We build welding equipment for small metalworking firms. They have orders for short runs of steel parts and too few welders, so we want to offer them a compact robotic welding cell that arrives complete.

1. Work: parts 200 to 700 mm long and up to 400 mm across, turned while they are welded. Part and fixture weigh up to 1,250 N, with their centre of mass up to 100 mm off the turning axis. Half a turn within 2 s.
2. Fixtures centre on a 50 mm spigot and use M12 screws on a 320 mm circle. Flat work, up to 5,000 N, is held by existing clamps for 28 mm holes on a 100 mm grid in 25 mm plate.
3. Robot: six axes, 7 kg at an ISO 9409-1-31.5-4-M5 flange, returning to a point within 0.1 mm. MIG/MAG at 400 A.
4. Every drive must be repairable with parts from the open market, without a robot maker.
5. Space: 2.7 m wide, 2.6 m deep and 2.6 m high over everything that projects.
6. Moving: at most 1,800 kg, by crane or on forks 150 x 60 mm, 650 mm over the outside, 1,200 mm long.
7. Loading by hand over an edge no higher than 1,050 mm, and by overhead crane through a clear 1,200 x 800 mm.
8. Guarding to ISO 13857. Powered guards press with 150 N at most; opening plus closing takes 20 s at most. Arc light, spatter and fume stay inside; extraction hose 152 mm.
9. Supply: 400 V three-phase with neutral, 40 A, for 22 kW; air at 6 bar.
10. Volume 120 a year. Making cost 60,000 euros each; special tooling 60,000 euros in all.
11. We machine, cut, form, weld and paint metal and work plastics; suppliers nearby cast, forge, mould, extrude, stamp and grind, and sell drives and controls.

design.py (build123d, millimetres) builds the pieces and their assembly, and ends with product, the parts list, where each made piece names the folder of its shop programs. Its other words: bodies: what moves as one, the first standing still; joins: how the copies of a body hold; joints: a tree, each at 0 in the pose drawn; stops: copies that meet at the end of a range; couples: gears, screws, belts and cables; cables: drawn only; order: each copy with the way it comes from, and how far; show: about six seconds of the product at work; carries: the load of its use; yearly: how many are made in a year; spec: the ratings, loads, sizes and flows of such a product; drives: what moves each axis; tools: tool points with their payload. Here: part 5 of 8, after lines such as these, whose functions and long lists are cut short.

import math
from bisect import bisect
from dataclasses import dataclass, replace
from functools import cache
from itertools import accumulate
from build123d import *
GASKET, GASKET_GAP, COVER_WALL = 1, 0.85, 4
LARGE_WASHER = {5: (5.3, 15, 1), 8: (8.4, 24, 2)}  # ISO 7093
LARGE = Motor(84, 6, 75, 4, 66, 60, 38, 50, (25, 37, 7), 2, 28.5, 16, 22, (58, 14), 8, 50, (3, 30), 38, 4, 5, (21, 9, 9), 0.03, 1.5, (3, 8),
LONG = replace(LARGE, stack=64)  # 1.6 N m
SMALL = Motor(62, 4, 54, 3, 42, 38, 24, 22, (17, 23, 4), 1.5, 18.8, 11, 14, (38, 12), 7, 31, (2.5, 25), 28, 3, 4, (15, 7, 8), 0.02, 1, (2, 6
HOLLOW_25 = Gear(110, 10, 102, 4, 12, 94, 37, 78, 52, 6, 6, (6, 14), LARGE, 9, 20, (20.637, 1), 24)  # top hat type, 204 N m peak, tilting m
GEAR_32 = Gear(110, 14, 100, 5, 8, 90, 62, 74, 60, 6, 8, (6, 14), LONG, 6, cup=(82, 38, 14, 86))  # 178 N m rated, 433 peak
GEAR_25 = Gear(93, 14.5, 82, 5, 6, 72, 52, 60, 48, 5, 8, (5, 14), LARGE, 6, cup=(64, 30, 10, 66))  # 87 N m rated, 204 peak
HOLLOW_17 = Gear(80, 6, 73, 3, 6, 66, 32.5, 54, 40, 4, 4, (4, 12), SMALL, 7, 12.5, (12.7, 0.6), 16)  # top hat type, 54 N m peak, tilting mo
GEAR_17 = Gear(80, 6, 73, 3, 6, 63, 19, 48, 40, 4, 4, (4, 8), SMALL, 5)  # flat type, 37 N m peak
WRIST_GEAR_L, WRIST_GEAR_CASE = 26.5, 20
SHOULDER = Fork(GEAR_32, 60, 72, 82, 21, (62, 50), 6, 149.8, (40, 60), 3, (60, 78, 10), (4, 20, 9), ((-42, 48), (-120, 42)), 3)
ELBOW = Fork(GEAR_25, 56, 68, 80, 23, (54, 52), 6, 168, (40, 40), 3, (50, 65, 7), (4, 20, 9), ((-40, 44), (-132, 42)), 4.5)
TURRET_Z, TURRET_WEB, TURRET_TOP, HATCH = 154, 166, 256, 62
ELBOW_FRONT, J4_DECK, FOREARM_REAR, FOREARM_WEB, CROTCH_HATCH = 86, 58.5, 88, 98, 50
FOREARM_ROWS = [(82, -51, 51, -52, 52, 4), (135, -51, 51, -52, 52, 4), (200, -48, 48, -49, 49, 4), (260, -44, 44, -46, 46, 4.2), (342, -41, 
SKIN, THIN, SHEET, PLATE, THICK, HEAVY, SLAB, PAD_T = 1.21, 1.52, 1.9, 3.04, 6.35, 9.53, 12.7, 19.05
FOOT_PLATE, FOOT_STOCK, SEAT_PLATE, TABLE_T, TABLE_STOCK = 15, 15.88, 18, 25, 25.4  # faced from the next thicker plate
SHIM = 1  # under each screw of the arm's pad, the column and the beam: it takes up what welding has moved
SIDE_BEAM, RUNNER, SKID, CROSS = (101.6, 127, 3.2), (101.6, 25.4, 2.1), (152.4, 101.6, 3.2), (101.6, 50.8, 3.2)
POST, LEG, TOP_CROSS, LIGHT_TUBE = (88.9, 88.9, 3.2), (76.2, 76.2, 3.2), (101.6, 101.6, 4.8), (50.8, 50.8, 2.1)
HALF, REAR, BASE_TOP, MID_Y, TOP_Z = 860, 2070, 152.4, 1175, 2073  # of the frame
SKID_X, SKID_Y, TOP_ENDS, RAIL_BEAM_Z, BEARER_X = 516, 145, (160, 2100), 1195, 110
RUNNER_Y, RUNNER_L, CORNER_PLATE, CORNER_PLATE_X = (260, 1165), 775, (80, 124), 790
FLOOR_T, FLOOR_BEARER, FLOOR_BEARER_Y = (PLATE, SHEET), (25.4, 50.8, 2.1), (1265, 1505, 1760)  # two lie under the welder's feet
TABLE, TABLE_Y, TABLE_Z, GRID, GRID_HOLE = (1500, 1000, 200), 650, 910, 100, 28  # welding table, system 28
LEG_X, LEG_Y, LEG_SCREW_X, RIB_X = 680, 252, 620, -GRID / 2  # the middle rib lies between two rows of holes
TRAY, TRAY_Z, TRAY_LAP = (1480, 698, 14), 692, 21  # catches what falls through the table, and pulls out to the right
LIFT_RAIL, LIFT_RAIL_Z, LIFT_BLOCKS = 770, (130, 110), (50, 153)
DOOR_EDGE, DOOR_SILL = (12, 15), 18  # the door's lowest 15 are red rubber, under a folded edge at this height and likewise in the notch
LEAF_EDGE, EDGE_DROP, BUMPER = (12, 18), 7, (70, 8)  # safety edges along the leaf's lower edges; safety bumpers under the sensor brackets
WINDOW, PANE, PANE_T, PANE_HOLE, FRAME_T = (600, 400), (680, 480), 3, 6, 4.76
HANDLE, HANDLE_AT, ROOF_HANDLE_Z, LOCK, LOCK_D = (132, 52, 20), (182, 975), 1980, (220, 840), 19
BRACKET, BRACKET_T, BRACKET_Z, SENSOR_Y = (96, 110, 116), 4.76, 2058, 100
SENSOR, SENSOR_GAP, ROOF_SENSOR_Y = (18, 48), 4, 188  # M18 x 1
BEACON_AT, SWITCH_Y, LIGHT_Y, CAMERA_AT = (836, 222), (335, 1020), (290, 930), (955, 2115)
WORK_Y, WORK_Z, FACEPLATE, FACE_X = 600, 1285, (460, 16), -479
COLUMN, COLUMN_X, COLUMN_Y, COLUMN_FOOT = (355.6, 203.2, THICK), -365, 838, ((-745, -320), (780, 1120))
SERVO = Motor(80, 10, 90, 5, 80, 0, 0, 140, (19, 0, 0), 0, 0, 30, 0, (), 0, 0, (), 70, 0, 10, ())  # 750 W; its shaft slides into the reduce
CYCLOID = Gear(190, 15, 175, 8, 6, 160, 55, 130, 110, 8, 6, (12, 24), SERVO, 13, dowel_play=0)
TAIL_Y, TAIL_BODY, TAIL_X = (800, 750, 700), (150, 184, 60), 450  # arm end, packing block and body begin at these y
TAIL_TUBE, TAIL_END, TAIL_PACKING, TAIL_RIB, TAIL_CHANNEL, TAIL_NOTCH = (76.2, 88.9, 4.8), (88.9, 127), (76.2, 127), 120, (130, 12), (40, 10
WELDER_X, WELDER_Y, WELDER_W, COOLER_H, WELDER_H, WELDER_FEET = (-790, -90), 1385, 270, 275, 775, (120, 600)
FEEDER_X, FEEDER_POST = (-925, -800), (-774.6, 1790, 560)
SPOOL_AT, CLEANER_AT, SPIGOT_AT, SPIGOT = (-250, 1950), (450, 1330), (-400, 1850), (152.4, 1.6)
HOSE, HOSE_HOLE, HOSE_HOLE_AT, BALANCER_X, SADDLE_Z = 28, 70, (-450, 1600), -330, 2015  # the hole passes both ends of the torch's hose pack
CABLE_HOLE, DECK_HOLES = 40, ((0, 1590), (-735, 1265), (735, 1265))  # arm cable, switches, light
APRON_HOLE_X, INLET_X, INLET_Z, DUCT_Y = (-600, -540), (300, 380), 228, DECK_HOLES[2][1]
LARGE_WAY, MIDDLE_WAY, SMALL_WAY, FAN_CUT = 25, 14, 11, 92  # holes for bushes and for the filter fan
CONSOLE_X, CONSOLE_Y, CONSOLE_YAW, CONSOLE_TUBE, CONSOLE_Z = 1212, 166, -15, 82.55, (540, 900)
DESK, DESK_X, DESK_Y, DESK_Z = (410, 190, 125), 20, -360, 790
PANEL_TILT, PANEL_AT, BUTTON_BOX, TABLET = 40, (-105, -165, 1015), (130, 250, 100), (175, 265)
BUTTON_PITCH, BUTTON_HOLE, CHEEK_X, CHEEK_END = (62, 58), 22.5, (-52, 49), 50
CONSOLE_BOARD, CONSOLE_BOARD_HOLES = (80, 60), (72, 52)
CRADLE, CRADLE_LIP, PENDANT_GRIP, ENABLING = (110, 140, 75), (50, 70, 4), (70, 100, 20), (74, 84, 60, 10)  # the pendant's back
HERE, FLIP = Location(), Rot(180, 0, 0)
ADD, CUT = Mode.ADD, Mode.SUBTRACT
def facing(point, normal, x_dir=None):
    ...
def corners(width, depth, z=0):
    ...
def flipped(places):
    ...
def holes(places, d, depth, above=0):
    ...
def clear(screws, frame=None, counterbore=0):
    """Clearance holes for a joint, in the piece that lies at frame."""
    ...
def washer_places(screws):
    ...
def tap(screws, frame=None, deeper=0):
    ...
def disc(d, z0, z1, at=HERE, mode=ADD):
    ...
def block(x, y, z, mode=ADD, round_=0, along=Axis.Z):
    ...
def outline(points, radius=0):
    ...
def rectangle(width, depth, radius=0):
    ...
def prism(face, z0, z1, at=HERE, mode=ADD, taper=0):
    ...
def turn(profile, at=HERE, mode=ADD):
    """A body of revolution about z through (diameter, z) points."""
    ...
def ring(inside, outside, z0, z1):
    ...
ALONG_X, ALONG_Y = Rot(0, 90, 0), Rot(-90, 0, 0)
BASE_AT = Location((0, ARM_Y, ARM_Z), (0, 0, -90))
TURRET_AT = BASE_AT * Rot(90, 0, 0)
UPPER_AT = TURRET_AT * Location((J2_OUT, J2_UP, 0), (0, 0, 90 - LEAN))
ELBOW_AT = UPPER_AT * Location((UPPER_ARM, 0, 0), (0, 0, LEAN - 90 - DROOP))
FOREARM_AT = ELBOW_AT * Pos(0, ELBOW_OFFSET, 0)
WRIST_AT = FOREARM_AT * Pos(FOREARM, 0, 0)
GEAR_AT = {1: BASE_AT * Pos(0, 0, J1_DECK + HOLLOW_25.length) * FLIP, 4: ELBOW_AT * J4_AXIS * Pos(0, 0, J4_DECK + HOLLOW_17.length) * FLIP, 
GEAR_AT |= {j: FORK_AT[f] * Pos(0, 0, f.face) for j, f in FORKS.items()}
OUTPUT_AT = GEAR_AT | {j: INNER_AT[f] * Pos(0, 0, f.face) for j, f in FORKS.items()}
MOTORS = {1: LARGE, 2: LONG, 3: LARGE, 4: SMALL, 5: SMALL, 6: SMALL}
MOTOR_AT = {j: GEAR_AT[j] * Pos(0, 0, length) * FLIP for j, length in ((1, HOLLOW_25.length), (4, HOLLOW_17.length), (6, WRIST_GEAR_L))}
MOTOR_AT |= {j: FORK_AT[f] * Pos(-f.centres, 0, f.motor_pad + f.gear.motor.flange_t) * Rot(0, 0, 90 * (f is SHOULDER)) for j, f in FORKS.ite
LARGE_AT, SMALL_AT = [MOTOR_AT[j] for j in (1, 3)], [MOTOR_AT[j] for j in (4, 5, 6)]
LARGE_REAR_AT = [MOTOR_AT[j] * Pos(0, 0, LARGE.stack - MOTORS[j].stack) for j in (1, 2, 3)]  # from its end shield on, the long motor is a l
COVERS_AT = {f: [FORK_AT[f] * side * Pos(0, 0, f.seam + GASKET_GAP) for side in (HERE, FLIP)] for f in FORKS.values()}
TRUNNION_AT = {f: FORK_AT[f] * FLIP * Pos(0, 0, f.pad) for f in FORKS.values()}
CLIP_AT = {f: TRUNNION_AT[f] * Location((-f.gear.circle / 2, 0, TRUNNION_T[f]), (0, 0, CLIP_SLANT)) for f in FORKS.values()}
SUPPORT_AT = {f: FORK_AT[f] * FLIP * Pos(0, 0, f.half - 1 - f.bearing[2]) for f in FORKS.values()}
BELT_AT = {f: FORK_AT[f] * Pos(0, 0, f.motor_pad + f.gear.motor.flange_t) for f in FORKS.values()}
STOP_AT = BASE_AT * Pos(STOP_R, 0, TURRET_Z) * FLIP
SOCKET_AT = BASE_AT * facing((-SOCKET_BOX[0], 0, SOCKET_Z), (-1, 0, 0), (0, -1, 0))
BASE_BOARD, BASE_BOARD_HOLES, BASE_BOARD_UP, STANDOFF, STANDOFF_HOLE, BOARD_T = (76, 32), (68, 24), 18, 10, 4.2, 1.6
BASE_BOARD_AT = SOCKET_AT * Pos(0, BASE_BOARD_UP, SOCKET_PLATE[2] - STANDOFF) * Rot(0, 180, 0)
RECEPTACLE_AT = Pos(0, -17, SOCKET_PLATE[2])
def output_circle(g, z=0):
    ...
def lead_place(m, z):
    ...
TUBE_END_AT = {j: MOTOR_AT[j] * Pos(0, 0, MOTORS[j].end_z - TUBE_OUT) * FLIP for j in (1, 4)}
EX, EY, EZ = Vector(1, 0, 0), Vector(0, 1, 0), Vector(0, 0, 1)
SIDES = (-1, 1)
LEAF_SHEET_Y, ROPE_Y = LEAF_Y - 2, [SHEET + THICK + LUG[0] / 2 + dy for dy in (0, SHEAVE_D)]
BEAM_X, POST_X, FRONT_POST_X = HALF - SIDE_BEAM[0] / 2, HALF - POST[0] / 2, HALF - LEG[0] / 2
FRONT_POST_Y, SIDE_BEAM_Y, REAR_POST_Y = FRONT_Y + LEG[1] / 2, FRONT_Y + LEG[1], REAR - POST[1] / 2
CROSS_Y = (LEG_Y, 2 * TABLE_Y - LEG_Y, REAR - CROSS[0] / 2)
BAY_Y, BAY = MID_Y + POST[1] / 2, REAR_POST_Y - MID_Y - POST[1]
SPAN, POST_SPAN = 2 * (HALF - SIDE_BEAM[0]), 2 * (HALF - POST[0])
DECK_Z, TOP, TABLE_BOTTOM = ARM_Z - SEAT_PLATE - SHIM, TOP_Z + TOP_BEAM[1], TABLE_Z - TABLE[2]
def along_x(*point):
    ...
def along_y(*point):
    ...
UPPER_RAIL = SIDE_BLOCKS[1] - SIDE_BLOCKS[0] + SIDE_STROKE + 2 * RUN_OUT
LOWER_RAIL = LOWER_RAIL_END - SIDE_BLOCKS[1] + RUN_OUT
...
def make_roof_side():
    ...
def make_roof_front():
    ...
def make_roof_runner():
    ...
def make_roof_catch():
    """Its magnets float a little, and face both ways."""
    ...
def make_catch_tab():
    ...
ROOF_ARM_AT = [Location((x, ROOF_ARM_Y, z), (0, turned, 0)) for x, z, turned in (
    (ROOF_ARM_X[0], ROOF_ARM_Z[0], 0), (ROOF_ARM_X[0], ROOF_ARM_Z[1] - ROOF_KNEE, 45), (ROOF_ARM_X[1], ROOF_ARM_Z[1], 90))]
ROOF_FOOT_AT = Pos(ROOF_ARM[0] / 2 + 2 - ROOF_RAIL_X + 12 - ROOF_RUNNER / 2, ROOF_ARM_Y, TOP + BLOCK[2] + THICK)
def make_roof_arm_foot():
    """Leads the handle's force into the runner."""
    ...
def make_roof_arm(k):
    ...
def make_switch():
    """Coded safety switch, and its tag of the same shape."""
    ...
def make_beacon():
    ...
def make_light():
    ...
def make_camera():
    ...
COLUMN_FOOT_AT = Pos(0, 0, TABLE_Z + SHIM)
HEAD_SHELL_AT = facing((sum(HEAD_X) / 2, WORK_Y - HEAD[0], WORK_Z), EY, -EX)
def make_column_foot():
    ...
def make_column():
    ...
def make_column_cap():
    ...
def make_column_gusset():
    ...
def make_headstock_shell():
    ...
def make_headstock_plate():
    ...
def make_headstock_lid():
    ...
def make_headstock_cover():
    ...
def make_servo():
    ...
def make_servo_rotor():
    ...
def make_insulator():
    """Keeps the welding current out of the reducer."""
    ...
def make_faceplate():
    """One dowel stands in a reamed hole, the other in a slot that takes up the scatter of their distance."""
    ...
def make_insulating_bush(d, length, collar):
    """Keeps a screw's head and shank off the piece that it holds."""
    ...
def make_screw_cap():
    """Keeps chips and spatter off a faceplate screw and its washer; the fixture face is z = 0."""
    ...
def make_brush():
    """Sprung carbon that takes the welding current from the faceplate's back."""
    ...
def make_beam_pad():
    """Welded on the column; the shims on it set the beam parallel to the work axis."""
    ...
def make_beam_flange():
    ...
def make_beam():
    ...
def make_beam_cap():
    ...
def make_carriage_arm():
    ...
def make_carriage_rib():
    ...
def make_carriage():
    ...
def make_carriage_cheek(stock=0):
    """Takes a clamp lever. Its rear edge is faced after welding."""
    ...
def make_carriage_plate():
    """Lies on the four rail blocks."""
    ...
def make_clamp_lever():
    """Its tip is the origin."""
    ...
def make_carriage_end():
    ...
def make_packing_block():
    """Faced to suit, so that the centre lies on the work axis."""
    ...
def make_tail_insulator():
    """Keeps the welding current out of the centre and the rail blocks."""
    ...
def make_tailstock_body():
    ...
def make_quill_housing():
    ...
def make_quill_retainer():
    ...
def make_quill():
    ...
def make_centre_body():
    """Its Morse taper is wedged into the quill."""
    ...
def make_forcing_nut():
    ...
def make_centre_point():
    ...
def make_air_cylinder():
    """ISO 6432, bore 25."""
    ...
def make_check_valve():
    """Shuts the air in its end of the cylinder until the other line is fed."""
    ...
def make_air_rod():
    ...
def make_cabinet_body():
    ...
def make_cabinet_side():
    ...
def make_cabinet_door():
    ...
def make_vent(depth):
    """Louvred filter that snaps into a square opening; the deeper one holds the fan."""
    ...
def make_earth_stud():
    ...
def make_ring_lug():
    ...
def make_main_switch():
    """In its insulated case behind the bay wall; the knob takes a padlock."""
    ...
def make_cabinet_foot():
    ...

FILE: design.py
def make_control(name):
    """A unit of the controls, on its mounting strip."""
    (width, height, depth), _ = CONTROLS[name]
    with BuildPart() as unit:
        block((-width / 2, width / 2), (-height / 2, height / 2), (0, depth - 12), round_=3)
        block((-width / 2, width / 2), (-height / 4, height / 4), (depth - 12, depth))
        block((-12, 12), (-height / 2 - 16, height / 2 + 16), (0, 3))
        clear(CONTROL_SCREWS[name])
    return unit.part


ACROSS = Plane.XZ.location
WELDER_L = WELDER_X[1] - WELDER_X[0]


def make_cooler():
    half = WELDER_W / 2
    with BuildPart() as cooler:
        prism(outline([(30, 0), (WELDER_L, 0), (WELDER_L, COOLER_H), (10, COOLER_H), (-30, COOLER_H - 45), (-18, 120), (30, 70)], 8), -half, half, ACROSS)
        block((-40, 10), (-half + 25, half - 25), (130, COOLER_H - 70), CUT, 8, Axis.X)
        disc(40, -25, 12, Pos(0, half - 50, COOLER_H - 30) * ALONG_X)
        for x in WELDER_FEET:
            block((x - 15, x + 15), (-half - 24, half + 24), (0, 5))
        clear(WELDER_SCREWS)
    return cooler.part

def make_power_source():
    half, z0, z1 = WELDER_W / 2, COOLER_H, WELDER_H
    with BuildPart() as source:
        prism(outline([(10, z0), (WELDER_L, z0), (WELDER_L, z1 - 20), (90, z1 - 20), (20, z1 - 150), (10, z1 - 230)], 8), -half, half, ACROSS)
        for k in range(8):
            block((-2, 12), (-half + 8, half - 8), (z0 + 50 + 26 * k, z0 + 62 + 26 * k))
        for y in (-half, half - 18):
            prism(outline([(20, z1 - 175), (-42, z1 - 160), (-20, z1 - 70), (60, z1), (140, z1), (140, z1 - 22), (68, z1 - 22), (-2, z1 - 80), (-14, z1 - 138), (30, z1 - 138)], 4), y, y + 18, ACROSS)
        disc(26, -half + 9, half - 9, Pos(-26, 0, z1 - 150) * ACROSS)
    return source.part


def make_welder_panel():
    with BuildPart() as panel:
        prism(rectangle(110, WELDER_W - 50, 10), 0, 10, facing((55, 0, WELDER_H - 85), (-130, 0, 70), (70, 0, 130)))
    return panel.part


FEEDER_DEPTH = FEEDER_X[1] - FEEDER_X[0]
FEEDER_OUTLINE = [(-178, 155), (-172, -10), (-110, -80), (55, -160), (122, -15), (10, 135)]


def make_feeder():
    with BuildPart() as feeder:
        prism(outline(FEEDER_OUTLINE, 18), 0, FEEDER_DEPTH - 14)
        prism(outline(FEEDER_OUTLINE, 18), FEEDER_DEPTH - 14, FEEDER_DEPTH, taper=40)
        prism(rectangle(100, 30, 6), FEEDER_DEPTH - 4, FEEDER_DEPTH, Pos(-45, -5) * Rot(0, 0, -50), CUT)
        prism(rectangle(96, 28, 4), FEEDER_DEPTH, FEEDER_DEPTH + 2, Pos(8, 24) * Rot(0, 0, -55))  # name plate
        for latch in ((-80, 105), (62, -62)):
            prism(rectangle(36, 30, 5), FEEDER_DEPTH, FEEDER_DEPTH + 5, Pos(*latch) * Rot(0, 0, -50))
        for x in (-50, 50):
            prism(rectangle(8, 60, 3), -2.5, 0, feeder_edge(5) * Pos(x, 36), CUT)
        tap(FEEDER_SCREWS)
    return feeder.part


def feeder_edge(k):
    a, b = Vector(*FEEDER_OUTLINE[k]), Vector(*FEEDER_OUTLINE[k - 1])
    return facing((a + b) / 2 + EZ * FEEDER_DEPTH / 2, (a - b).cross(EZ), a - b)


def make_feeder_head():
    """Wire inlet."""
    with BuildPart() as head:
        prism(rectangle(170, FEEDER_DEPTH - 20, 8), 0, 20, feeder_edge(0))
        turn([(0, 20), (76, 20), (76, 55), (56, 60), (56, 88), (0, 88)], feeder_edge(0) * Pos(30, 0))
    return head.part


def make_feeder_front():
    """Torch socket."""
    with BuildPart() as front:
        prism(rectangle(140, FEEDER_DEPTH - 20, 8), 0, 22, feeder_edge(4))
        turn([(0, 22), (56, 22), (56, 46), (38, 46), (38, 30), (0, 30)], feeder_edge(4) * Pos(35, 0))
        for y in (-25, 25):
            disc(16, 22, 55, feeder_edge(4) * Pos(-40, y))
    return front.part


def make_feeder_post():
    with BuildPart() as post:
        prism(box_section(LIGHT_TUBE), 0, FEEDER_POST[2] - BASE_TOP)
        clear(FEEDER_SCREWS, FEEDER_POST_AT, counterbore=LIGHT_TUBE[0])
    return post.part


SPOOL_AXIS = Pos(0, 0, 200) * ALONG_Y


def make_spool_stand():
    with BuildPart() as stand:
        block((-90, 90), (-60, 95), (0, 5), round_=8)
        prism(outline([(-50, 5), (50, 5), (32, 235), (-32, 235)]), -62, -56, ACROSS)
        turn([(0, 56), (70, 56), (70, 52), (51, 52), (51, -52), (70, -52), (70, -64), (0, -64)], SPOOL_AXIS)
        clear(SPOOL_SCREWS)
    return stand.part


def make_spool():
    """BS 300 basket with 15 kg of wire."""
    with BuildPart() as spool:
        turn([(51, 52), (300, 52), (300, 48), (280, 48), (280, -48), (300, -48), (300, -52), (51, -52)], SPOOL_AXIS)
    return spool.part


SADDLE_Y = BALANCER_AT.position.Y + 30


def make_balancer():
    """Its rope carries the torch's hose, and pays out as the arm moves."""
    drop = SADDLE_Z - BALANCER_AT.position.Z
    with BuildPart() as balancer:
        prism(rectangle(136, 40, 6), 0, 5)
        turn([(0, 5), (90, 5), (90, 50), (80, 55), (0, 55)])
        disc(3, drop + HOSE / 2 + 4, 0, Pos(0, 0, SADDLE_Y - BALANCER_AT.position.Y) * ALONG_Y)
        turn([(HOSE + 8, -16), (HOSE + 14, -16), (HOSE + 10, -6), (HOSE + 10, 6), (HOSE + 14, 16), (HOSE + 8, 16), (HOSE + 3, 6), (HOSE + 3, -6)],
             facing((0, drop, SADDLE_Y - BALANCER_AT.position.Y), (1, 0, 1)))
        clear(BALANCER_SCREWS)
    return balancer.part


def make_cleaner():
    """Nozzle reamer and wire cutter."""
    with BuildPart() as cleaner:
        block((-88, 88), (-45, 45), (0, 5), round_=6)
        block((-60, 60), (-45, 45), (5, 120), round_=6)
        block((-50, -22), (-25, 25), (120, 150))
        disc(14, 120, 155)
        block((22, 50), (-25, 25), (120, 150))
        clear(CLEANER_SCREWS)
    return cleaner.part


# ---------------------------------------------------------------- console
ELBOW_REACH, ELBOW_SOCKET, ELBOW_D, ELBOW_PLAY = 120, 45, 104, 0.5
CONSOLE_BEAM_L = CONSOLE_X - ELBOW_SOCKET - HALF - HEAVY
CONSOLE_POST_L = CONSOLE_Z[1] - CONSOLE_Z[0] - 20
CONSOLE_WALL, CONSOLE_CAP, TRAY_X = THICK, 112, (-182, 150)
CONSOLE_BEAM_AT, CONSOLE_POST_AT = WALL_FLANGE_AT * Pos(0, 0, HEAVY), CONSOLE_AT * Pos(0, 0, CONSOLE_Z[1] - CONSOLE_POST_L)
PANEL_X = (-BUTTON_BOX[0] / 2, BUTTON_BOX[0] / 2 + 4 + TABLET[0] - 20)


def make_round_tube(d, wall, length):
    return ring(d - 2 * wall, d, 0, length)


def make_console_tube(length, at):
    with BuildPart() as tube:
        add(make_round_tube(CONSOLE_TUBE, CONSOLE_WALL, length))
        tap(CONSOLE_ELBOW_SCREWS, at)
        if at is CONSOLE_POST_AT:
            ways(CONSOLE_WAYS[3:], MIDDLE_WAY, at)
    return tube.part


def make_console_beam():
    return make_console_tube(CONSOLE_BEAM_L, CONSOLE_BEAM_AT)


def make_console_post():
    return make_console_tube(CONSOLE_POST_L, CONSOLE_POST_AT)


def make_console_board():
    return make_board(CONSOLE_BOARD, CONSOLE_BOARD_HOLES)


def make_console_flange():
    with BuildPart() as plate:
        prism(rectangle(CONSOLE_TUBE + 2, 156, 5), 0, HEAVY)
        through([HERE], 50, HEAVY)
        clear(WALL_FLANGE_SCREWS, WALL_FLANGE_AT)
    return plate.part


def make_console_elbow():
    """Its screws draw both tubes against one side of their sockets."""
    loose = Pos(0, -ELBOW_PLAY / 2)
    with BuildPart() as elbow:
        prism(rectangle(ELBOW_D - 2, ELBOW_D - 2, 34), -ELBOW_REACH, 0, ALONG_X)
        prism(rectangle(ELBOW_D, ELBOW_D, 36), -ELBOW_D / 2, 60)
        split(bisect_by=Plane((20, 0, -20), z_dir=(-1, 0, 1)), keep=Keep.TOP)
        disc(CONSOLE_TUBE + ELBOW_PLAY, 20, 70, loose, CUT)
        disc(CONSOLE_TUBE + ELBOW_PLAY, -ELBOW_REACH, -ELBOW_SOCKET, loose * ALONG_X, CUT)
        clear(CONSOLE_ELBOW_SCREWS, counterbore=8)
        prism(outline([(-ELBOW_SOCKET, -25), (-10, -25), (25, 10), (25, 20), (-ELBOW_SOCKET, 20)]), -25, 25, ACROSS, CUT)
    return elbow.part


def make_console_cap():
    with BuildPart() as cap:
        prism(rectangle(CONSOLE_CAP, CONSOLE_CAP, 10), -THICK, 0)
        holes([HERE], 50, THICK)
        tap(TRAY_SCREWS)
    return cap.part


def make_console_tray():
    y = DESK_Y + DESK[1] + 2 * PLATE
    with BuildPart() as tray:
        half = CONSOLE_CAP / 2
        prism(outline([(TRAY_X[0], y), (TRAY_X[1], y), (TRAY_X[1], y + 25), (half + 6, -half), (half, half), (-half, half), (-half - 6, -half), (TRAY_X[0], y + 25)]), 0, PLATE)
        flange(HERE, (TRAY_X[1], y), (TRAY_X[0], y), PLATE, 60, -90)
        through([HERE], 50, PLATE)
        clear(TRAY_SCREWS)
        clear(DESK_SCREWS, TRAY_AT)
        ways(CONSOLE_WAYS[2:3], MIDDLE_WAY, TRAY_AT)
    return tray.part


def make_console_cheek():
    """Stands on the tray, under the panel, and reaches back over the cap as its rib; x is the console's y."""
    def under(s):
        at = (TRAY_AT.inverse() * PANEL_PLACE * Pos(0, s, -PLATE)).position
        return at.Y, at.Z - PLATE
    with BuildPart() as cheek:
        prism(outline([(DESK_Y + DESK[1] + 10, 0), (CHEEK_END, 0), (CHEEK_END, 10), (-CONSOLE_CAP / 2, 45), under(70), under(-105), (under(-105)[0] + 12, under(-105)[1] - 14), (DESK_Y + DESK[1] + 10, 12)]), 0, PLATE)
    return cheek.part


def make_console_panel():
    t, y, tab = PLATE, BUTTON_BOX[1] / 2 - SHEET - 0.3 - 2 * PLATE, BUTTON_BOX[0] / 2 - 15
    at = Pos(0, 0, -t)
    with BuildPart() as panel:
        block(PANEL_X, (-y, y), (-t, 0))
        for s in SIDES:
            flange(at, (-s * tab, s * y), (s * tab, s * y), t, 22)
        tap(BOX_SCREWS)
        clear(TABLET_SCREWS, PANEL_PLACE)
        holes(corners(*CONSOLE_BOARD_HOLES), STANDOFF_HOLE, t)
        ways(CONSOLE_WAYS[:2], MIDDLE_WAY, PANEL_PLACE)
    return panel.part


def make_button_box():
    width, length, depth = BUTTON_BOX
    with BuildPart() as box:
        pan(width, length, SHEET, [depth - 0.5] * 4)
        holes([BOX_AT.inverse() * at for at in BUTTON_AT], BUTTON_HOLE, SHEET)
        clear(BOX_SCREWS, BOX_AT)
    return box.part


def make_button(kind="flush"):
    """22 mm operator with its contact block."""
    head = {"flush": [(29.5, 0), (29.5, 7), (24, 9), (24, 11), (0, 12)], "mushroom": [(29.5, 0), (29.5, 8), (22, 8), (22, 14), (40, 16), (40, 22), (28, 27), (0, 28)], "key": [(29.5, 0), (29.5, 7), (22, 14), (0, 14)]}
    with BuildPart() as button:
        turn([(0, -48), (20, -48), (20, -16), (22, -16), (22, 0), *head[kind]])
        if kind == "key":
            block((-1.2, 1.2), (-10, 10), (14, 36), round_=1)
    return button.part


def make_button_nut():
    return ring(22, 29, -SHEET - 7, -SHEET)


def make_cradle():
    """Charges the pendant, which lies in its pocket and on its two lips."""
    (width, length, top), (inner, outer, t), low = CRADLE, CRADLE_LIP, -TABLET[1] / 2
    with BuildPart() as cradle:
        block((-width / 2, width / 2), (-length / 2, length / 2), (0, top), round_=12)
        block((-outer, outer), (low - t, length / 2), (top - t, top))
        for x in ((-outer, -inner), (inner, outer)):
            block(x, (low - t, low), (top - 12, top + 20))
        prism(rectangle(PENDANT_GRIP[0] + 0.6, PENDANT_GRIP[1] + 0.6, 10), top, top - PENDANT_GRIP[2] - 1, mode=CUT)
        tap(TABLET_SCREWS)
    return cradle.part


def make_tablet():
    """Cordless teach pendant, with a grip on its back."""
    width, length = TABLET
    with BuildPart() as tablet:
        block((-width / 2, width / 2), (-length / 2, length / 2), (CRADLE[2], 108), round_=14)
        chamfer(tablet.edges().group_by(Axis.Z)[-1], 3)
        prism(rectangle(*PENDANT_GRIP[:2], 10), CRADLE[2], CRADLE[2] - PENDANT_GRIP[2])
        block((-30, 30), (length / 2 - 10, length / 2 + 42), (60, 100), round_=20)
        block((9 - width / 2, width / 2 - 9), (12 - length / 2, length / 2 - 12), (107, 108), CUT, 6)
    return tablet.part


def make_enabling_switch():
    """Under the fingers of the hand that holds the pendant."""
    x0, x1, long, high = ENABLING
    with BuildPart() as switch:
        block((x0, x1), (-long / 2, long / 2), (CRADLE[2] - high, CRADLE[2]), round_=4)
    return switch.part


def make_screen():
    with BuildPart() as screen:
        prism(rectangle(TABLET[0] - 18, TABLET[1] - 24, 6), 107, 108)
    return screen.part


def make_knob(d, high):
    with BuildPart() as knob:
        turn([(0, 0), (0.7 * d, 0), (0.7 * d, 0.4 * high), (d, 0.5 * high), (d, 0.85 * high), (0.7 * d, high), (0, high)])
    return knob.part


def make_desk():
    """Two-hand control desk with a guarded palm button in each end; its back is y = 0."""
    width, depth, high = DESK
    with BuildPart() as desk:
        prism(outline([(-depth, 0), (-depth, high - 22), (35 - depth, high), (0, high), (0, high - 55), (-90, 0)], 3), -width / 2, width / 2, Plane.YZ.location)
        prism(outline([(-depth, 62), (32 - depth, 62), (60 - depth, high), (-depth, high)]), 32 - width / 2, width / 2 - 32, Plane.YZ.location, CUT)
        prism(outline([(6 - depth, 62), (20 - depth, 78), (45 - depth, 78), (45 - depth, 62)]), 50 - width / 2, width / 2 - 50, Plane.YZ.location)  # wrist rest
        block((-width / 2, width / 2), (-depth - 1, 2 - depth), (38, 42), CUT)
        for s in SIDES:
            end = facing((s * width / 2, 45 - depth, 85), s * EX)
            disc(52, -24, 0, end, CUT)
            disc(36, -24, -12, end)
        tap(DESK_SCREWS)
    return desk.part


def each(places, piece):
    return [at * piece for at in places]


def bearing_places(size):
    return [MOTOR_AT[j] * Pos(0, 0, z - size[2]) for j, m in MOTORS.items() if m.bearing == size for z in (-m.lip, m.shield_z)]


def shim_places(screws, grip):
    return [at * Pos(0, 0, -grip - SHIM) for at in screws.places]


def wall_at(kind, point, normal):
    return facing((*point, sum(WALL_Z[kind]) / 2), normal, EZ.cross(normal))


def table_place(s, y, z):
    """The pad is symmetric, so each corner is the next one turned over."""
    return Pos(s * LEG_SCREW_X, y, z) * (Rot(0, 180, 0) if s < 0 else HERE) * (FLIP if y < TABLE_Y else HERE)


HATCH_AT = [TURRET_AT * ALONG_Y * Pos(0, 0, TURRET_TOP), FOREARM_AT * ALONG_X * Pos(0, 0, FOREARM_ROWS[-1][0])]
GUSSET_Z, APRON_Y = BRACKET_Z + BRACKET_T, TABLE_FRONT + TABLE[1] + 3
GROMMET_AT = [*(DECK_AT * Pos(*at, SHEET) * FLIP for at in DECK_HOLES), *(facing((x, APRON_Y + THIN, APRON_HOLE_Z), -EY) for x in APRON_HOLE_X), AIR_HOLE_AT * FLIP]
HOSE_GROMMET_AT = DECK_AT * Pos(*HOSE_HOLE_AT, SHEET) * FLIP
GLAND_AT = [*(CABINET_AT * at for at in CABINET_PORTS), *(facing((x, REAR - 8, INLET_Z), -EY) for x in INLET_X)]
GLAND_WALLS = [SHEET] * len(CABINET_PORTS) + [THIN] * len(INLET_X)
LUG_AT = [at * Pos(0, 0, t) for at, t in zip(EARTH_AT, EARTH_SHEETS)]
BUSHES = {"Large bush": {"Left top beam": DUCT_WAYS[:1], "Right top beam": DUCT_WAYS[1:], "Right front post": POST_WAYS, "Column": COLUMN_WAYS},
          "Long bush": {"Headstock plate": [HEAD_PLATE_AT * RETURN_HOLE * Pos(0, 0, PAD_T)]},
          "Middle bush": {"Console panel": CONSOLE_WAYS[:2], "Console tray": CONSOLE_WAYS[2:3], "Console post": CONSOLE_WAYS[3:]},
          "Small bush": {"Left top beam": UNIT_WAYS[0], "Right top beam": UNIT_WAYS[1], "Sensor bracket-1": BRACKET_WAYS[:1], "Sensor bracket-2": BRACKET_WAYS[1:]}}
BUSH_AT = {name: sum(hosts.values(), []) for name, hosts in BUSHES.items()}

if __name__ == "__main__":
    assembly = Compound(children=[
        *each(SIDE_BEAM_AT, make_side_beam()),  # Side beam
        *each([along_y(s * BEAM_X, y, RUNNER[1] / 2) for s in SIDES for y in RUNNER_Y], make_runner()),  # Runner
        *each([Pos(s * CORNER_PLATE_X, CROSS_Y[1], BASE_TOP) for s in SIDES], make_corner_plate()),  # Corner plate
        *each([along_y(x, SKID_Y, SKID[1] / 2) for x in (-SKID_X, 0, SKID_X)], make_skid()),  # Skid
        *each([along_y(x, SKID_Y - PLATE, SKID[1] / 2) for x in (-SKID_X, 0, SKID_X)], make_skid_cap()),  # Skid cap
        *each([along_x(-SPAN / 2, y, BASE_TOP - CROSS[1] / 2) for y in CROSS_Y], make_cross_member()),  # Cross member
        *each([along_x(-SPAN / 2, y, BASE_TOP - FLOOR_BEARER[1] / 2) for y in FLOOR_BEARER_Y], make_floor_bearer()),  # Floor bearer
        *each(POST_AT, make_post()),  # Post
        FRONT_POST_AT[0] * make_front_post(0),  # Left front post-1
        FRONT_POST_AT[1] * make_front_post(1),  # Right front post-1
        *each([Pos(s * LEG_X, y, BASE_TOP) for s, y in LEGS], make_table_leg()),  # Table leg
        *each([Location((s * LEG_SCREW_X, y, TABLE_BOTTOM - HEAVY), (0, 0, 90 - s * 90)) for s, y in LEGS], make_leg_cap()),  # Leg cap
        *each(RAIL_BEAM_AT, make_rail_beam()),  # Rail beam
        *each([along_x(-POST_SPAN / 2, y, DECK_Z - POST[1] / 2) for y in (MID_Y, REAR_POST_Y)], make_deck_beam()),  # Deck beam
        *each(BEARER_AT, make_deck_bearer()),  # Deck bearer
        *each(PAD_BAR_AT, make_pad_bar()),  # Pad bar
        TOP_BEAM_AT[0] * make_top_beam(0),  # Left top beam-1
        TOP_BEAM_AT[1] * make_top_beam(1),  # Right top beam-1
        TOP_CROSS_AT[0] * make_top_cross_beam(),  # Top cross beam-1
        TOP_CROSS_AT[1] * make_rear_cross_beam(),  # Rear cross beam-1
        HEADER_AT * make_front_header(),  # Front header-1
        PAD_AT * make_arm_pad(),  # Arm pad-1
        *each(shim_places(PAD_SCREWS, SEAT_PLATE) + shim_places(BEAM_SCREWS, FOOT_PLATE), make_shim(10)),  # Shim M10
        *each(shim_places(COLUMN_SCREWS, FOOT_PLATE), make_shim(12)),  # Shim M12
        FLOOR_AT[0] * make_floor(0),  # Front floor-1
        FLOOR_AT[1] * make_floor(1),  # Rear floor-1
        DECK_AT * make_deck(),  # Deck-1
        *each([wall_at("side", (s * (HALF - 6), BAY_Y + BAY / 2), -s * EX) for s in SIDES], make_wall("side")),  # Side wall
        BAY_WALL_AT * make_wall("bay"),  # Bay wall-1
        UPPER_WALL_AT * make_wall("upper"),  # Upper rear wall-1
        wall_at("lower", (0, REAR - 8), -EY) * make_wall("lower"),  # Lower rear wall-1
        wall_at("apron", (0, APRON_Y), EY) * make_wall("apron"),  # Apron-1
        *each(SIDE_SILL_AT, make_side_sill()),  # Side sill
        SILL_AT * make_front_sill(),  # Front sill-1
        SILL_AT * make_rear_sill(),  # Rear sill-1
        Pos(0, TABLE_Y, TRAY_Z) * make_spatter_tray(),  # Spatter tray-1
        Pos(0, (MID_Y + REAR_POST_Y) / 2, TOP) * make_rear_roof(),  # Rear roof-1
        along_y(SPIGOT_AT[0], REAR - 8, SPIGOT_AT[1]) * make_fume_spigot(),  # Fume spigot-1
        FEEDER_POST_AT * make_feeder_post(),  # Feeder post-1
        LIFT_AT * make_lift_shelf(),  # Lift shelf-1
        *each(POST_LUG_AT + DOOR_LUG_AT, make_rope_lug()),  # Rope lug
        *each(BRACKET_AT, make_sensor_bracket()),  # Sensor bracket
        *each([facing((s * BEAM_X + k * (BRACKET[0] / 2 - 8), TOP_ENDS[0] - BRACKET_T, GUSSET_Z), -EX, -EY) for s in SIDES for k in SIDES], make_bracket_gusset()),  # Bracket gusset
        *each(SENSOR_AT, make_sensor()),  # Safety sensor

        *each(SENSOR_NUT_AT, make_nut(SENSOR[0], 24, 4)),  # Sensor nut
        *each(EYE_AT, make_lifting_eye()),  # Lifting eye
        *each(EYE_AT, make_lifting_ring()),  # Lifting ring
        *each(STRIKER_AT, make_lock_striker()),  # Lock striker
        *each(GROMMET_AT, make_grommet(CABLE_HOLE)),  # Grommet
        HOSE_GROMMET_AT * make_grommet(HOSE_HOLE),  # Hose grommet-1
        *each(GLAND_AT, make_gland()),  # Cable gland
        *each([at * Pos(0, 0, t) for at, t in zip(GLAND_AT, GLAND_WALLS)], make_nut(CABLE_HOLE, CABLE_HOLE + 6, 5)),  # Gland nut
        *each(BUSH_AT["Large bush"], make_bush(LARGE_WAY, 10, 1.5, 2)),  # Large bush
        *each(BUSH_AT["Long bush"], make_bush(CABLE_HOLE, 20, 1.5, 2)),  # Long bush
        *each(BUSH_AT["Middle bush"], make_bush(MIDDLE_WAY, 3, 1.5, 2)),  # Middle bush
        *each(BUSH_AT["Small bush"], make_bush(SMALL_WAY, 6.5, 0.8)),  # Small bush
        *each(clinch_places(4), make_clinch_nut(4)),  # Clinch nut M4
        *each(clinch_places(6), make_clinch_nut(6)),  # Clinch nut M6
        *each(EARTH_AT, make_earth_stud()),  # Earth stud
        *each(LUG_AT, make_ring_lug()),  # Ring lug
        *each([at * Pos(0, 0, 1) for at in LUG_AT], make_nut(6, 10, 5.2)),  # Earth nut
        MAIN_SWITCH_PLACE * make_main_switch(),  # Main switch-1
        SEAL_BAR_AT * make_seal_bar(),  # Seal bar-1
        BALANCER_AT * make_balancer(),  # Hose balancer-1

        TABLE_AT * make_table_top(),  # Table top-1
        *each(TABLE_SIDE_AT, make_table_side()),  # Table side
        *each([facing((x, TABLE_Y, TABLE_BOTTOM), EX, EY) for x in (-TABLE_END, TABLE_END - THICK, RIB_X - THICK / 2)], make_table_rib()),  # Table rib
        *each([table_place(s, y, TABLE_BOTTOM + SLAB / 2) for s, y in LEGS], make_table_pad()),  # Table pad
        RETURN_LUG_PLACE * make_return_lug(),  # Return lug-1

        *each(UPPER_RAIL_AT, make_rail(UPPER_RAIL, UPPER_RAIL_SCREWS[0])),  # Upper rail
        *each(LOWER_RAIL_AT, make_rail(LOWER_RAIL, LOWER_RAIL_SCREWS[0])),  # Lower rail
        *each(ROOF_RAIL_AT, make_rail(ROOF_RAIL, ROOF_RAIL_SCREWS[0])),  # Roof rail
        *each(LIFT_RAIL_AT, make_rail(LIFT_RAIL, LIFT_RAIL_SCREWS[0])),  # Lift rail
        *each(GUIDE_AT, make_rail(GUIDE_L, GUIDE_SCREWS[0])),  # Carriage rail
        *each(SIDE_BLOCKS_AT[0] + SIDE_BLOCKS_AT[1] + ROOF_BLOCKS_AT + LIFT_BLOCKS_AT + GUIDE_BLOCKS_AT, make_rail_block()),  # Rail block
        DOOR_AT * make_front_door(),  # Front door-1
        DOUBLERS_AT[0] * make_door_doubler(0),  # Left door doubler-1
        DOUBLERS_AT[1] * make_door_doubler(1),  # Right door doubler-1
        *each(DOOR_EDGE_AT, make_safety_edge(DOOR_FOOT, DOOR_EDGE)),  # Door safety edge
        DOOR_NOTCH_EDGE_AT * make_safety_edge(NOTCH_SPAN, DOOR_EDGE),  # Door notch edge-1
        *each(BRACKET_AT, make_safety_bumper()),  # Safety bumper
        SIDE_DOOR_AT[0] * make_side_door(0),  # Left door-1
        SIDE_DOOR_AT[1] * make_side_door(1),  # Right door-1
        *each(DOOR_STILE_AT, make_door_stile()),  # Door stile
        *each(TONGUE_AT, make_door_tongue()),  # Door tongue
        *each([at * Pos(0, 0, SHEET) for at in WINDOW_AT], make_filter_pane()),  # Filter pane
        *each([at * Pos(0, 0, SHEET + PANE_T) for at in WINDOW_AT], make_window_frame()),  # Window frame
        *each(HANDLES_AT, make_handle()),  # Bow handle
        *each(LOCK_AT, make_lock()),  # Door lock
        *each(LOCK_AT, make_lock_bolt()),  # Lock bolt
        *each([at * Pos(0, 0, -SHEET - 4) for at in LOCK_AT], make_nut(LOCK_D, 24, 4)),  # Lock nut
        *each(STILE_AT, make_leaf_stile()),  # Leaf stile
        *each(NUT_BAR_AT, make_nut_bar()),  # Nut bar
        LEAF_BAR_AT * make_leaf_bar(),  # Leaf bar-1
        along_y(0, LEAF_SHEET_Y, 0) * make_leaf_sheet(),  # Leaf sheet-1
        *each(LEAF_EDGE_AT, make_safety_edge(LEAF_FOOT, LEAF_EDGE)),  # Leaf safety edge
        LEAF_NOTCH_EDGE_AT * make_safety_edge(NOTCH_SPAN, LEAF_EDGE),  # Leaf notch edge-1
        *each(CORNER_STRIP_AT, make_corner_strip()),  # Corner strip
        ROD_GUARD_AT * make_rod_guard(),  # Rod guard-1
        *each(SHEAVE_AT, make_sheave()),  # Rope sheave
        *each(ARRESTER_AT, make_arrester()),  # Fall arrester
        *each(ROPE_SENSOR_AT, make_rope_sensor()),  # Rope sensor
        *each(flipped(POST_LUG_AT), make_nut(6, 10, 5.2)),  # Rope nut
        LIFT_AT * make_lift_cylinder(),  # Lift cylinder-1
        LIFT_AT * make_lift_rod(),  # Lift rod-1
        ROOF_AT * make_roof(),  # Roof-1
        *each([ROOF_AT * Location((0, 0, THIN), (0, 0, turned)) for turned in (180, 0)], make_roof_side()),  # Roof side
        *each([ROOF_AT * Location((0, 0, THIN), (0, 0, turned)) for turned in (90, 270)], make_roof_front()),  # Roof front
        ROOF_RUNNER_AT[0] * Rot(0, 180, 0) * Pos(0, 0, -THICK) * (runner := make_roof_runner()),  # Roof runner-1
        ROOF_RUNNER_AT[1] * runner,  # Roof runner-2
        ROOF_ARM_AT[0] * make_roof_arm(0),  # Roof arm drop-1
        ROOF_ARM_AT[1] * make_roof_arm(1),  # Roof arm knee-1
        ROOF_ARM_AT[2] * make_roof_arm(2),  # Roof arm root-1
        ROOF_FOOT_AT * make_roof_arm_foot(),  # Roof arm foot-1
        CATCH_TAB_AT * make_catch_tab(),  # Catch tab-1
        *each(CATCH_AT, make_roof_catch()),  # Roof catch
        *each(SWITCH_AT, make_switch()),  # Safety switch
        *each(TAG_AT[0] + TAG_AT[1], make_switch()),  # Switch tag
        Pos(*BEACON_AT, TOP) * make_beacon(),  # Beacon-1
        LIGHT_AT * make_light(),  # Strip light-1
        CAMERA_PLACE * make_camera(),  # Arc camera-1

        COLUMN_FOOT_AT * make_column_foot(),  # Column foot-1
        COLUMN_AT * make_column(),  # Column-1
        COLUMN_AT * Pos(0, 0, COLUMN_H) * make_column_cap(),  # Column cap-1
        *each([facing((COLUMN_X, COLUMN_Y + y, COLUMN_Z), -EY, EX) for y in (20, COLUMN[1] - 20)], make_column_gusset()),  # Column gusset
        HEAD_SHELL_AT * make_headstock_shell(),  # Headstock shell-1
        HEAD_PLATE_AT * make_headstock_plate(),  # Headstock plate-1
        HEAD_LID_AT * make_headstock_lid(),  # Headstock lid-1
        HEAD_COVER_AT * make_headstock_cover(),  # Headstock cover-1
        CYCLOID_AT * make_gear_case(CYCLOID),  # Cycloid case-1
        CYCLOID_AT * make_gear_output(CYCLOID),  # Cycloid output-1
        CYCLOID_AT * make_input_hub(CYCLOID.length, SERVO),  # Cycloid input-1
        CYCLOID_AT * make_output_seal(CYCLOID),  # Cycloid seal-1
        SERVO_AT * make_servo(),  # Positioner motor-1
        SERVO_AT * make_servo_rotor(),  # Positioner rotor-1
        INSULATOR_AT * make_insulator(),  # Insulator-1
        FACEPLATE_AT * make_faceplate(),  # Faceplate-1
        *each(washer_places(FACE_SCREWS), make_insulating_bush(FACE_SCREWS.size, 7, LARGE_WASHER[8][1])),  # Insulating bush
        *each(washer_places(FACE_SCREWS), make_washer(8)),  # Large washer M8
        *each([FACEPLATE_AT * at for at in output_circle(CYCLOID, FACEPLATE[1])], make_screw_cap()),  # Screw cap
        BRUSH_AT * make_brush(),  # Earth brush-1
        BEAM_PAD_AT * make_beam_pad(),  # Beam pad-1
        BEAM_FLANGE_AT * make_beam_flange(),  # Beam flange-1
        BEAM_AT * make_beam(),  # Beam-1
        BEAM_AT * Pos(0, 0, BEAM_L) * make_beam_cap(),  # Beam cap-1
        SLEEVE_AT * make_carriage(),  # Carriage-1
        *each(SLEEVE_CHEEK_AT, make_carriage_cheek()),  # Carriage cheek
        SLEEVE_BACK_AT * make_carriage_plate(),  # Carriage plate-1
        *each(LEVER_AT, make_clamp_lever()),  # Clamp lever
        TAIL_AT[0] * Pos(0, 0, -TAIL_ARM) * make_carriage_arm(),  # Carriage arm-1
        *each([Pos(TAIL_MID, TAIL_Y[0] + TAIL_ARM / 2, WORK_Z + s * (TAIL_TUBE[1] + HEAVY) / 2 - HEAVY / 2) for s in SIDES], make_carriage_rib()),  # Carriage rib
        TAIL_AT[0] * make_carriage_end(),  # Carriage end-1
        TAIL_AT[1] * make_packing_block(),  # Packing block-1
        TAIL_AT[2] * make_tail_insulator(),  # Tail insulator-1
        *each(TAIL_SCREWS.places, make_insulating_bush(TAIL_SCREWS.size, 18, 2 * TAIL_SCREWS.size)),  # Tail bush
        TAIL_AT[2] * make_tailstock_body(),  # Tailstock body-1
        HOUSING_AT * make_quill_housing(),  # Quill housing-1
        RETAINER_AT * make_quill_retainer(),  # Quill retainer-1
        HOUSING_AT * make_quill(),  # Quill-1
        HOUSING_AT * make_centre_body(),  # Live centre-1
        HOUSING_AT * make_forcing_nut(),  # Forcing nut-1
        HOUSING_AT * make_centre_point(),  # Centre point-1
        HOUSING_AT * make_air_cylinder(),  # Air cylinder-1
        HOUSING_AT * make_air_rod(),  # Piston rod-1
        *each(CHECK_VALVE_AT, make_check_valve()),  # Check valve

        CABINET_AT * make_cabinet_body(),  # Cabinet body-1
        *each(CABINET_SIDE_AT, make_cabinet_side()),  # Cabinet side
        CABINET_DOOR_AT * make_cabinet_door(),  # Cabinet door-1
        *each(CABINET_FOOT_AT, make_cabinet_foot()),  # Cabinet foot
        CABINET_SIDE_AT[1] * VENT * make_vent(45),  # Filter fan-1
        CABINET_SIDE_AT[0] * VENT * make_vent(12),  # Outlet filter-1
        CONTROL_AT["Servo amplifier"] * make_control("Servo amplifier"),  # Servo amplifier-1
        CONTROL_AT["Safety controller"] * make_control("Safety controller"),  # Safety controller-1
        CONTROL_AT["Power supply"] * make_control("Power supply"),  # Power supply-1
        CONTROL_AT["Contactor"] * make_control("Contactor"),  # Contactor-1
        CONTROL_AT["Breakers"] * make_control("Breakers"),  # Breakers-1
        CONTROL_AT["Quill valve"] * make_control("Quill valve"),  # Quill valve-1
        CONTROL_AT["Air unit"] * make_control("Air unit"),  # Air unit-1
        CONTROL_AT["Fuse terminals"] * make_control("Fuse terminals"),  # Fuse terminals-1
        CONTROL_AT["Door drive"] * make_control("Door drive"),  # Door drive-1
        CONTROL_AT["Door contactor"] * make_control("Door contactor"),  # Door contactor-1
        CONTROL_AT["Welder contactor"] * make_control("Welder contactor"),  # Welder contactor-1
        WELDER_AT * make_cooler(),  # Cooler-1
        WELDER_AT * make_power_source(),  # Power source-1
        WELDER_AT * make_welder_panel(),  # Welder panel-1
        FEEDER_AT * make_feeder(),  # Wire feeder-1
        FEEDER_AT * make_feeder_head(),  # Feeder inlet-1
        FEEDER_AT * make_feeder_front(),  # Feeder outlet-1
        SPOOL_PLACE * make_spool_stand(),  # Spool stand-1
        SPOOL_PLACE * make_spool(),  # Wire spool-1
        CLEANER_PLACE * make_cleaner(),  # Torch cleaner-1

        WALL_FLANGE_AT * make_console_flange(),  # Console flange-1
        CONSOLE_BEAM_AT * make_console_beam(),  # Console beam-1

        CONSOLE_ELBOW_AT * make_console_elbow(),  # Console elbow-1
        CONSOLE_POST_AT * make_console_post(),  # Console post-1
        TRAY_AT * make_console_cap(),  # Console cap-1
        TRAY_AT * make_console_tray(),  # Console tray-1
        *each([TRAY_AT * facing((x, 0, PLATE), EX, EY) for x in CHEEK_X], make_console_cheek()),  # Console cheek
        PANEL_PLACE * make_console_panel(),  # Console panel-1
        *each([PANEL_PLACE * at for at in corners(*CONSOLE_BOARD_HOLES, -PLATE)] + [BASE_BOARD_AT * at for at in corners(*BASE_BOARD_HOLES, -STANDOFF)], make_standoff()),  # Standoff
        CONSOLE_BOARD_AT * make_console_board(),  # Console board-1
        BOX_AT * make_button_box(),  # Button box-1
        BUTTON_AT[0] * make_button("mushroom"),  # Stop button-1
        *each([BUTTON_AT[1], BUTTON_AT[6]], make_button("key")),  # Key switch
        BUTTON_AT[2] * make_button(),  # White button-1
        *each([BUTTON_AT[3], BUTTON_AT[5]], make_button()),  # Red button
        BUTTON_AT[4] * make_button(),  # Green button-1
        BUTTON_AT[7] * make_button(),  # Yellow button-1
        *each(BUTTON_AT, make_button_nut()),  # Button nut
        TABLET_AT * make_cradle(),  # Pendant cradle-1
        TABLET_AT * make_tablet(),  # Pendant-1
        TABLET_AT * make_enabling_switch(),  # Enabling switch-1
        TABLET_AT * make_screen(),  # Pendant screen-1
        TABLET_AT * Pos(0, TABLET[1] / 2 + 20, 100) * make_knob(34, 26),  # Pendant stop-1
        DESK_AT * make_desk(),  # Two-hand desk-1
        DESK_AT * Pos(-70, -100, DESK[2]) * make_knob(26, 20),  # Desk stop-1
        DESK_AT * Pos(0, -100, DESK[2]) * make_knob(22, 12),  # Desk lamp-1
        DESK_AT * Pos(70, -100, DESK[2]) * make_knob(26, 8),  # Desk button-1

        BASE_AT * make_arm_base(),  # Arm base-1
        TURRET_AT * make_turret(),  # Turret-1
        UPPER_AT * make_upper_arm(),  # Upper arm-1
        ELBOW_AT * make_elbow(),  # Elbow-1
        FOREARM_AT * make_forearm(),  # Forearm-1
        WRIST_AT * make_wrist(),  # Wrist-1
        STOP_AT * make_stop_buffer(),  # Stop buffer-1
        HATCH_AT[0] * make_hatch_plug(HATCH),  # Turret plug-1
        HATCH_AT[1] * make_hatch_plug(CROTCH_HATCH),  # Forearm plug-1
        SOCKET_AT * make_socket_plate(),  # Socket plate-1
        SOCKET_AT * RECEPTACLE_AT * make_receptacle(),  # Arm socket-1
        SOCKET_AT * RECEPTACLE_AT * make_arm_plug(),  # Arm plug-1
        BASE_BOARD_AT * make_brake_board(),  # Brake board-1
        *each(LARGE_AT, make_motor_housing(LARGE)),  # Large motor housing
        *each(LARGE_AT, make_stator(LARGE)),  # Large stator
        *each(LARGE_AT, make_magnet_ring(LARGE)),  # Large magnet ring
        *each(LARGE_AT, make_rotor_shaft(LARGE)),  # Large rotor shaft
        MOTOR_AT[2] * make_motor_housing(LONG),  # Long motor housing-1
        MOTOR_AT[2] * make_stator(LONG),  # Long stator-1
        MOTOR_AT[2] * make_magnet_ring(LONG),  # Long magnet ring-1
        MOTOR_AT[2] * make_rotor_shaft(LONG),  # Long rotor shaft-1
        *each(LARGE_REAR_AT, make_end_shield(LARGE)),  # Large end shield
        *each(LARGE_REAR_AT, make_wave_washer(LARGE)),  # Large wave washer
        *each(LARGE_REAR_AT, make_brake(LARGE)),  # Large brake
        *each(LARGE_REAR_AT, make_brake_disc(LARGE)),  # Large brake disc
        *each(LARGE_REAR_AT, make_encoder(LARGE)),  # Large encoder
        *each(LARGE_REAR_AT, make_encoder_disc(LARGE)),  # Large encoder disc
        *each(LARGE_REAR_AT, make_motor_plug(LARGE)),  # Large motor plug
        *each([at * lead_place(LARGE, LARGE.shield_z) for at in LARGE_REAR_AT], make_lead_bush(LARGE)),  # Large lead bush
        *each(bearing_places(LARGE.bearing), make_inner_ring(*LARGE.bearing)),  # Large bearing inner
        *each(bearing_places(LARGE.bearing), make_outer_ring(*LARGE.bearing)),  # Large bearing outer
        *each(SMALL_AT, make_motor_housing(SMALL)),  # Small motor housing
        *each(SMALL_AT, make_stator(SMALL)),  # Small stator
        *each(SMALL_AT, make_magnet_ring(SMALL)),  # Small magnet ring
        *each(SMALL_AT, make_rotor_shaft(SMALL)),  # Small rotor shaft
        *each(SMALL_AT, make_end_shield(SMALL)),  # Small end shield
        *each(SMALL_AT, make_wave_washer(SMALL)),  # Small wave washer
        *each(SMALL_AT, make_brake(SMALL)),  # Small brake
        *each(SMALL_AT, make_brake_disc(SMALL)),  # Small brake disc
        *each(SMALL_AT, make_encoder(SMALL)),  # Small encoder
        *each(SMALL_AT, make_encoder_disc(SMALL)),  # Small encoder disc
        *each(SMALL_AT, make_motor_plug(SMALL)),  # Small motor plug
        *each([at * lead_place(SMALL, SMALL.shield_z) for at in SMALL_AT], make_lead_bush(SMALL)),  # Small lead bush
        *each(bearing_places(SMALL.bearing), make_inner_ring(*SMALL.bearing)),  # Small bearing inner
        *each(bearing_places(SMALL.bearing), make_outer_ring(*SMALL.bearing)),  # Small bearing outer
        GEAR_AT[1] * make_gear_case(HOLLOW_25),  # Hollow gear 25 case-1
        OUTPUT_AT[1] * make_gear_output(HOLLOW_25),  # Hollow gear 25 flexspline-1
        GEAR_AT[1] * make_wave_generator(HOLLOW_25),  # Hollow gear 25 wave generator-1
        GEAR_AT[1] * make_output_seal(HOLLOW_25),  # Hollow gear 25 seal-1
        GEAR_AT[1] * make_input_seal(HOLLOW_25),  # Hollow gear 25 input seal-1
        GEAR_AT[1] * make_tube_seal(HOLLOW_25),  # Hollow gear 25 tube seal-1
        GEAR_AT[2] * make_gear_case(GEAR_32),  # Gear 32 case-1
        OUTPUT_AT[2] * make_gear_output(GEAR_32),  # Gear 32 flexspline-1
        GEAR_AT[2] * make_wave_generator(GEAR_32),  # Gear 32 wave generator-1
        GEAR_AT[2] * make_output_seal(GEAR_32),  # Gear 32 seal-1
        GEAR_AT[2] * make_input_seal(GEAR_32),  # Gear 32 input seal-1
        GEAR_AT[3] * make_gear_case(GEAR_25),  # Gear 25 case-1
        OUTPUT_AT[3] * make_gear_output(GEAR_25),  # Gear 25 flexspline-1
        GEAR_AT[3] * make_wave_generator(GEAR_25),  # Gear 25 wave generator-1
        GEAR_AT[3] * make_output_seal(GEAR_25),  # Gear 25 seal-1
        GEAR_AT[3] * make_input_seal(GEAR_25),  # Gear 25 input seal-1
        GEAR_AT[4] * make_gear_case(HOLLOW_17),  # Hollow gear 17 case-1
        OUTPUT_AT[4] * make_gear_output(HOLLOW_17),  # Hollow gear 17 flexspline-1
        GEAR_AT[4] * make_wave_generator(HOLLOW_17),  # Hollow gear 17 wave generator-1
        GEAR_AT[4] * make_output_seal(HOLLOW_17),  # Hollow gear 17 seal-1
        GEAR_AT[4] * make_input_seal(HOLLOW_17),  # Hollow gear 17 input seal-1
        GEAR_AT[4] * make_tube_seal(HOLLOW_17),  # Hollow gear 17 tube seal-1
        GEAR_AT[5] * make_gear_case(GEAR_17),  # Gear 17 case-1
        OUTPUT_AT[5] * make_gear_output(GEAR_17),  # Gear 17 flexspline-1
        GEAR_AT[5] * make_wave_generator(GEAR_17),  # Gear 17 wave generator-1
        GEAR_AT[5] * make_output_seal(GEAR_17),  # Gear 17 seal-1
        GEAR_AT[5] * make_input_seal(GEAR_17),  # Gear 17 input seal-1
        GEAR_AT[6] * make_wrist_gear_case(),  # Wrist gear case-1
        GEAR_AT[6] * make_tool_flange(),  # Tool flange-1
        GEAR_AT[6] * make_input_hub(WRIST_GEAR_L, SMALL),  # Wrist wave generator-1
        GEAR_AT[1] * make_guard_tube(HOLLOW_25),  # J1 guard tube-1
        GEAR_AT[4] * make_guard_tube(HOLLOW_17),  # J4 guard tube-1
        TUBE_END_AT[1] * make_tube_bush(HOLLOW_25),  # J1 tube bush-1
        TUBE_END_AT[4] * make_tube_bush(HOLLOW_17),  # J4 tube bush-1
        *each(COVERS_AT[SHOULDER], make_cover(SHOULDER)),  # J2 cover
        *each([at * Pos(0, 0, -(GASKET + GASKET_GAP) / 2) for at in COVERS_AT[SHOULDER]], make_gasket(SHOULDER)),  # J2 gasket
        TRUNNION_AT[SHOULDER] * make_trunnion(SHOULDER),  # J2 trunnion-1
        CLIP_AT[SHOULDER] * make_loom_clip(SHOULDER),  # J2 loom clip-1
        SUPPORT_AT[SHOULDER] * make_inner_ring(*SHOULDER.bearing),  # J2 bearing inner-1
        SUPPORT_AT[SHOULDER] * make_outer_ring(*SHOULDER.bearing),  # J2 bearing outer-1
        GEAR_AT[2] * make_input_shaft(2),  # J2 input shaft-1
        BELT_AT[SHOULDER] * make_belt(SHOULDER),  # J2 belt-1
        *each(COVERS_AT[ELBOW], make_cover(ELBOW)),  # J3 cover
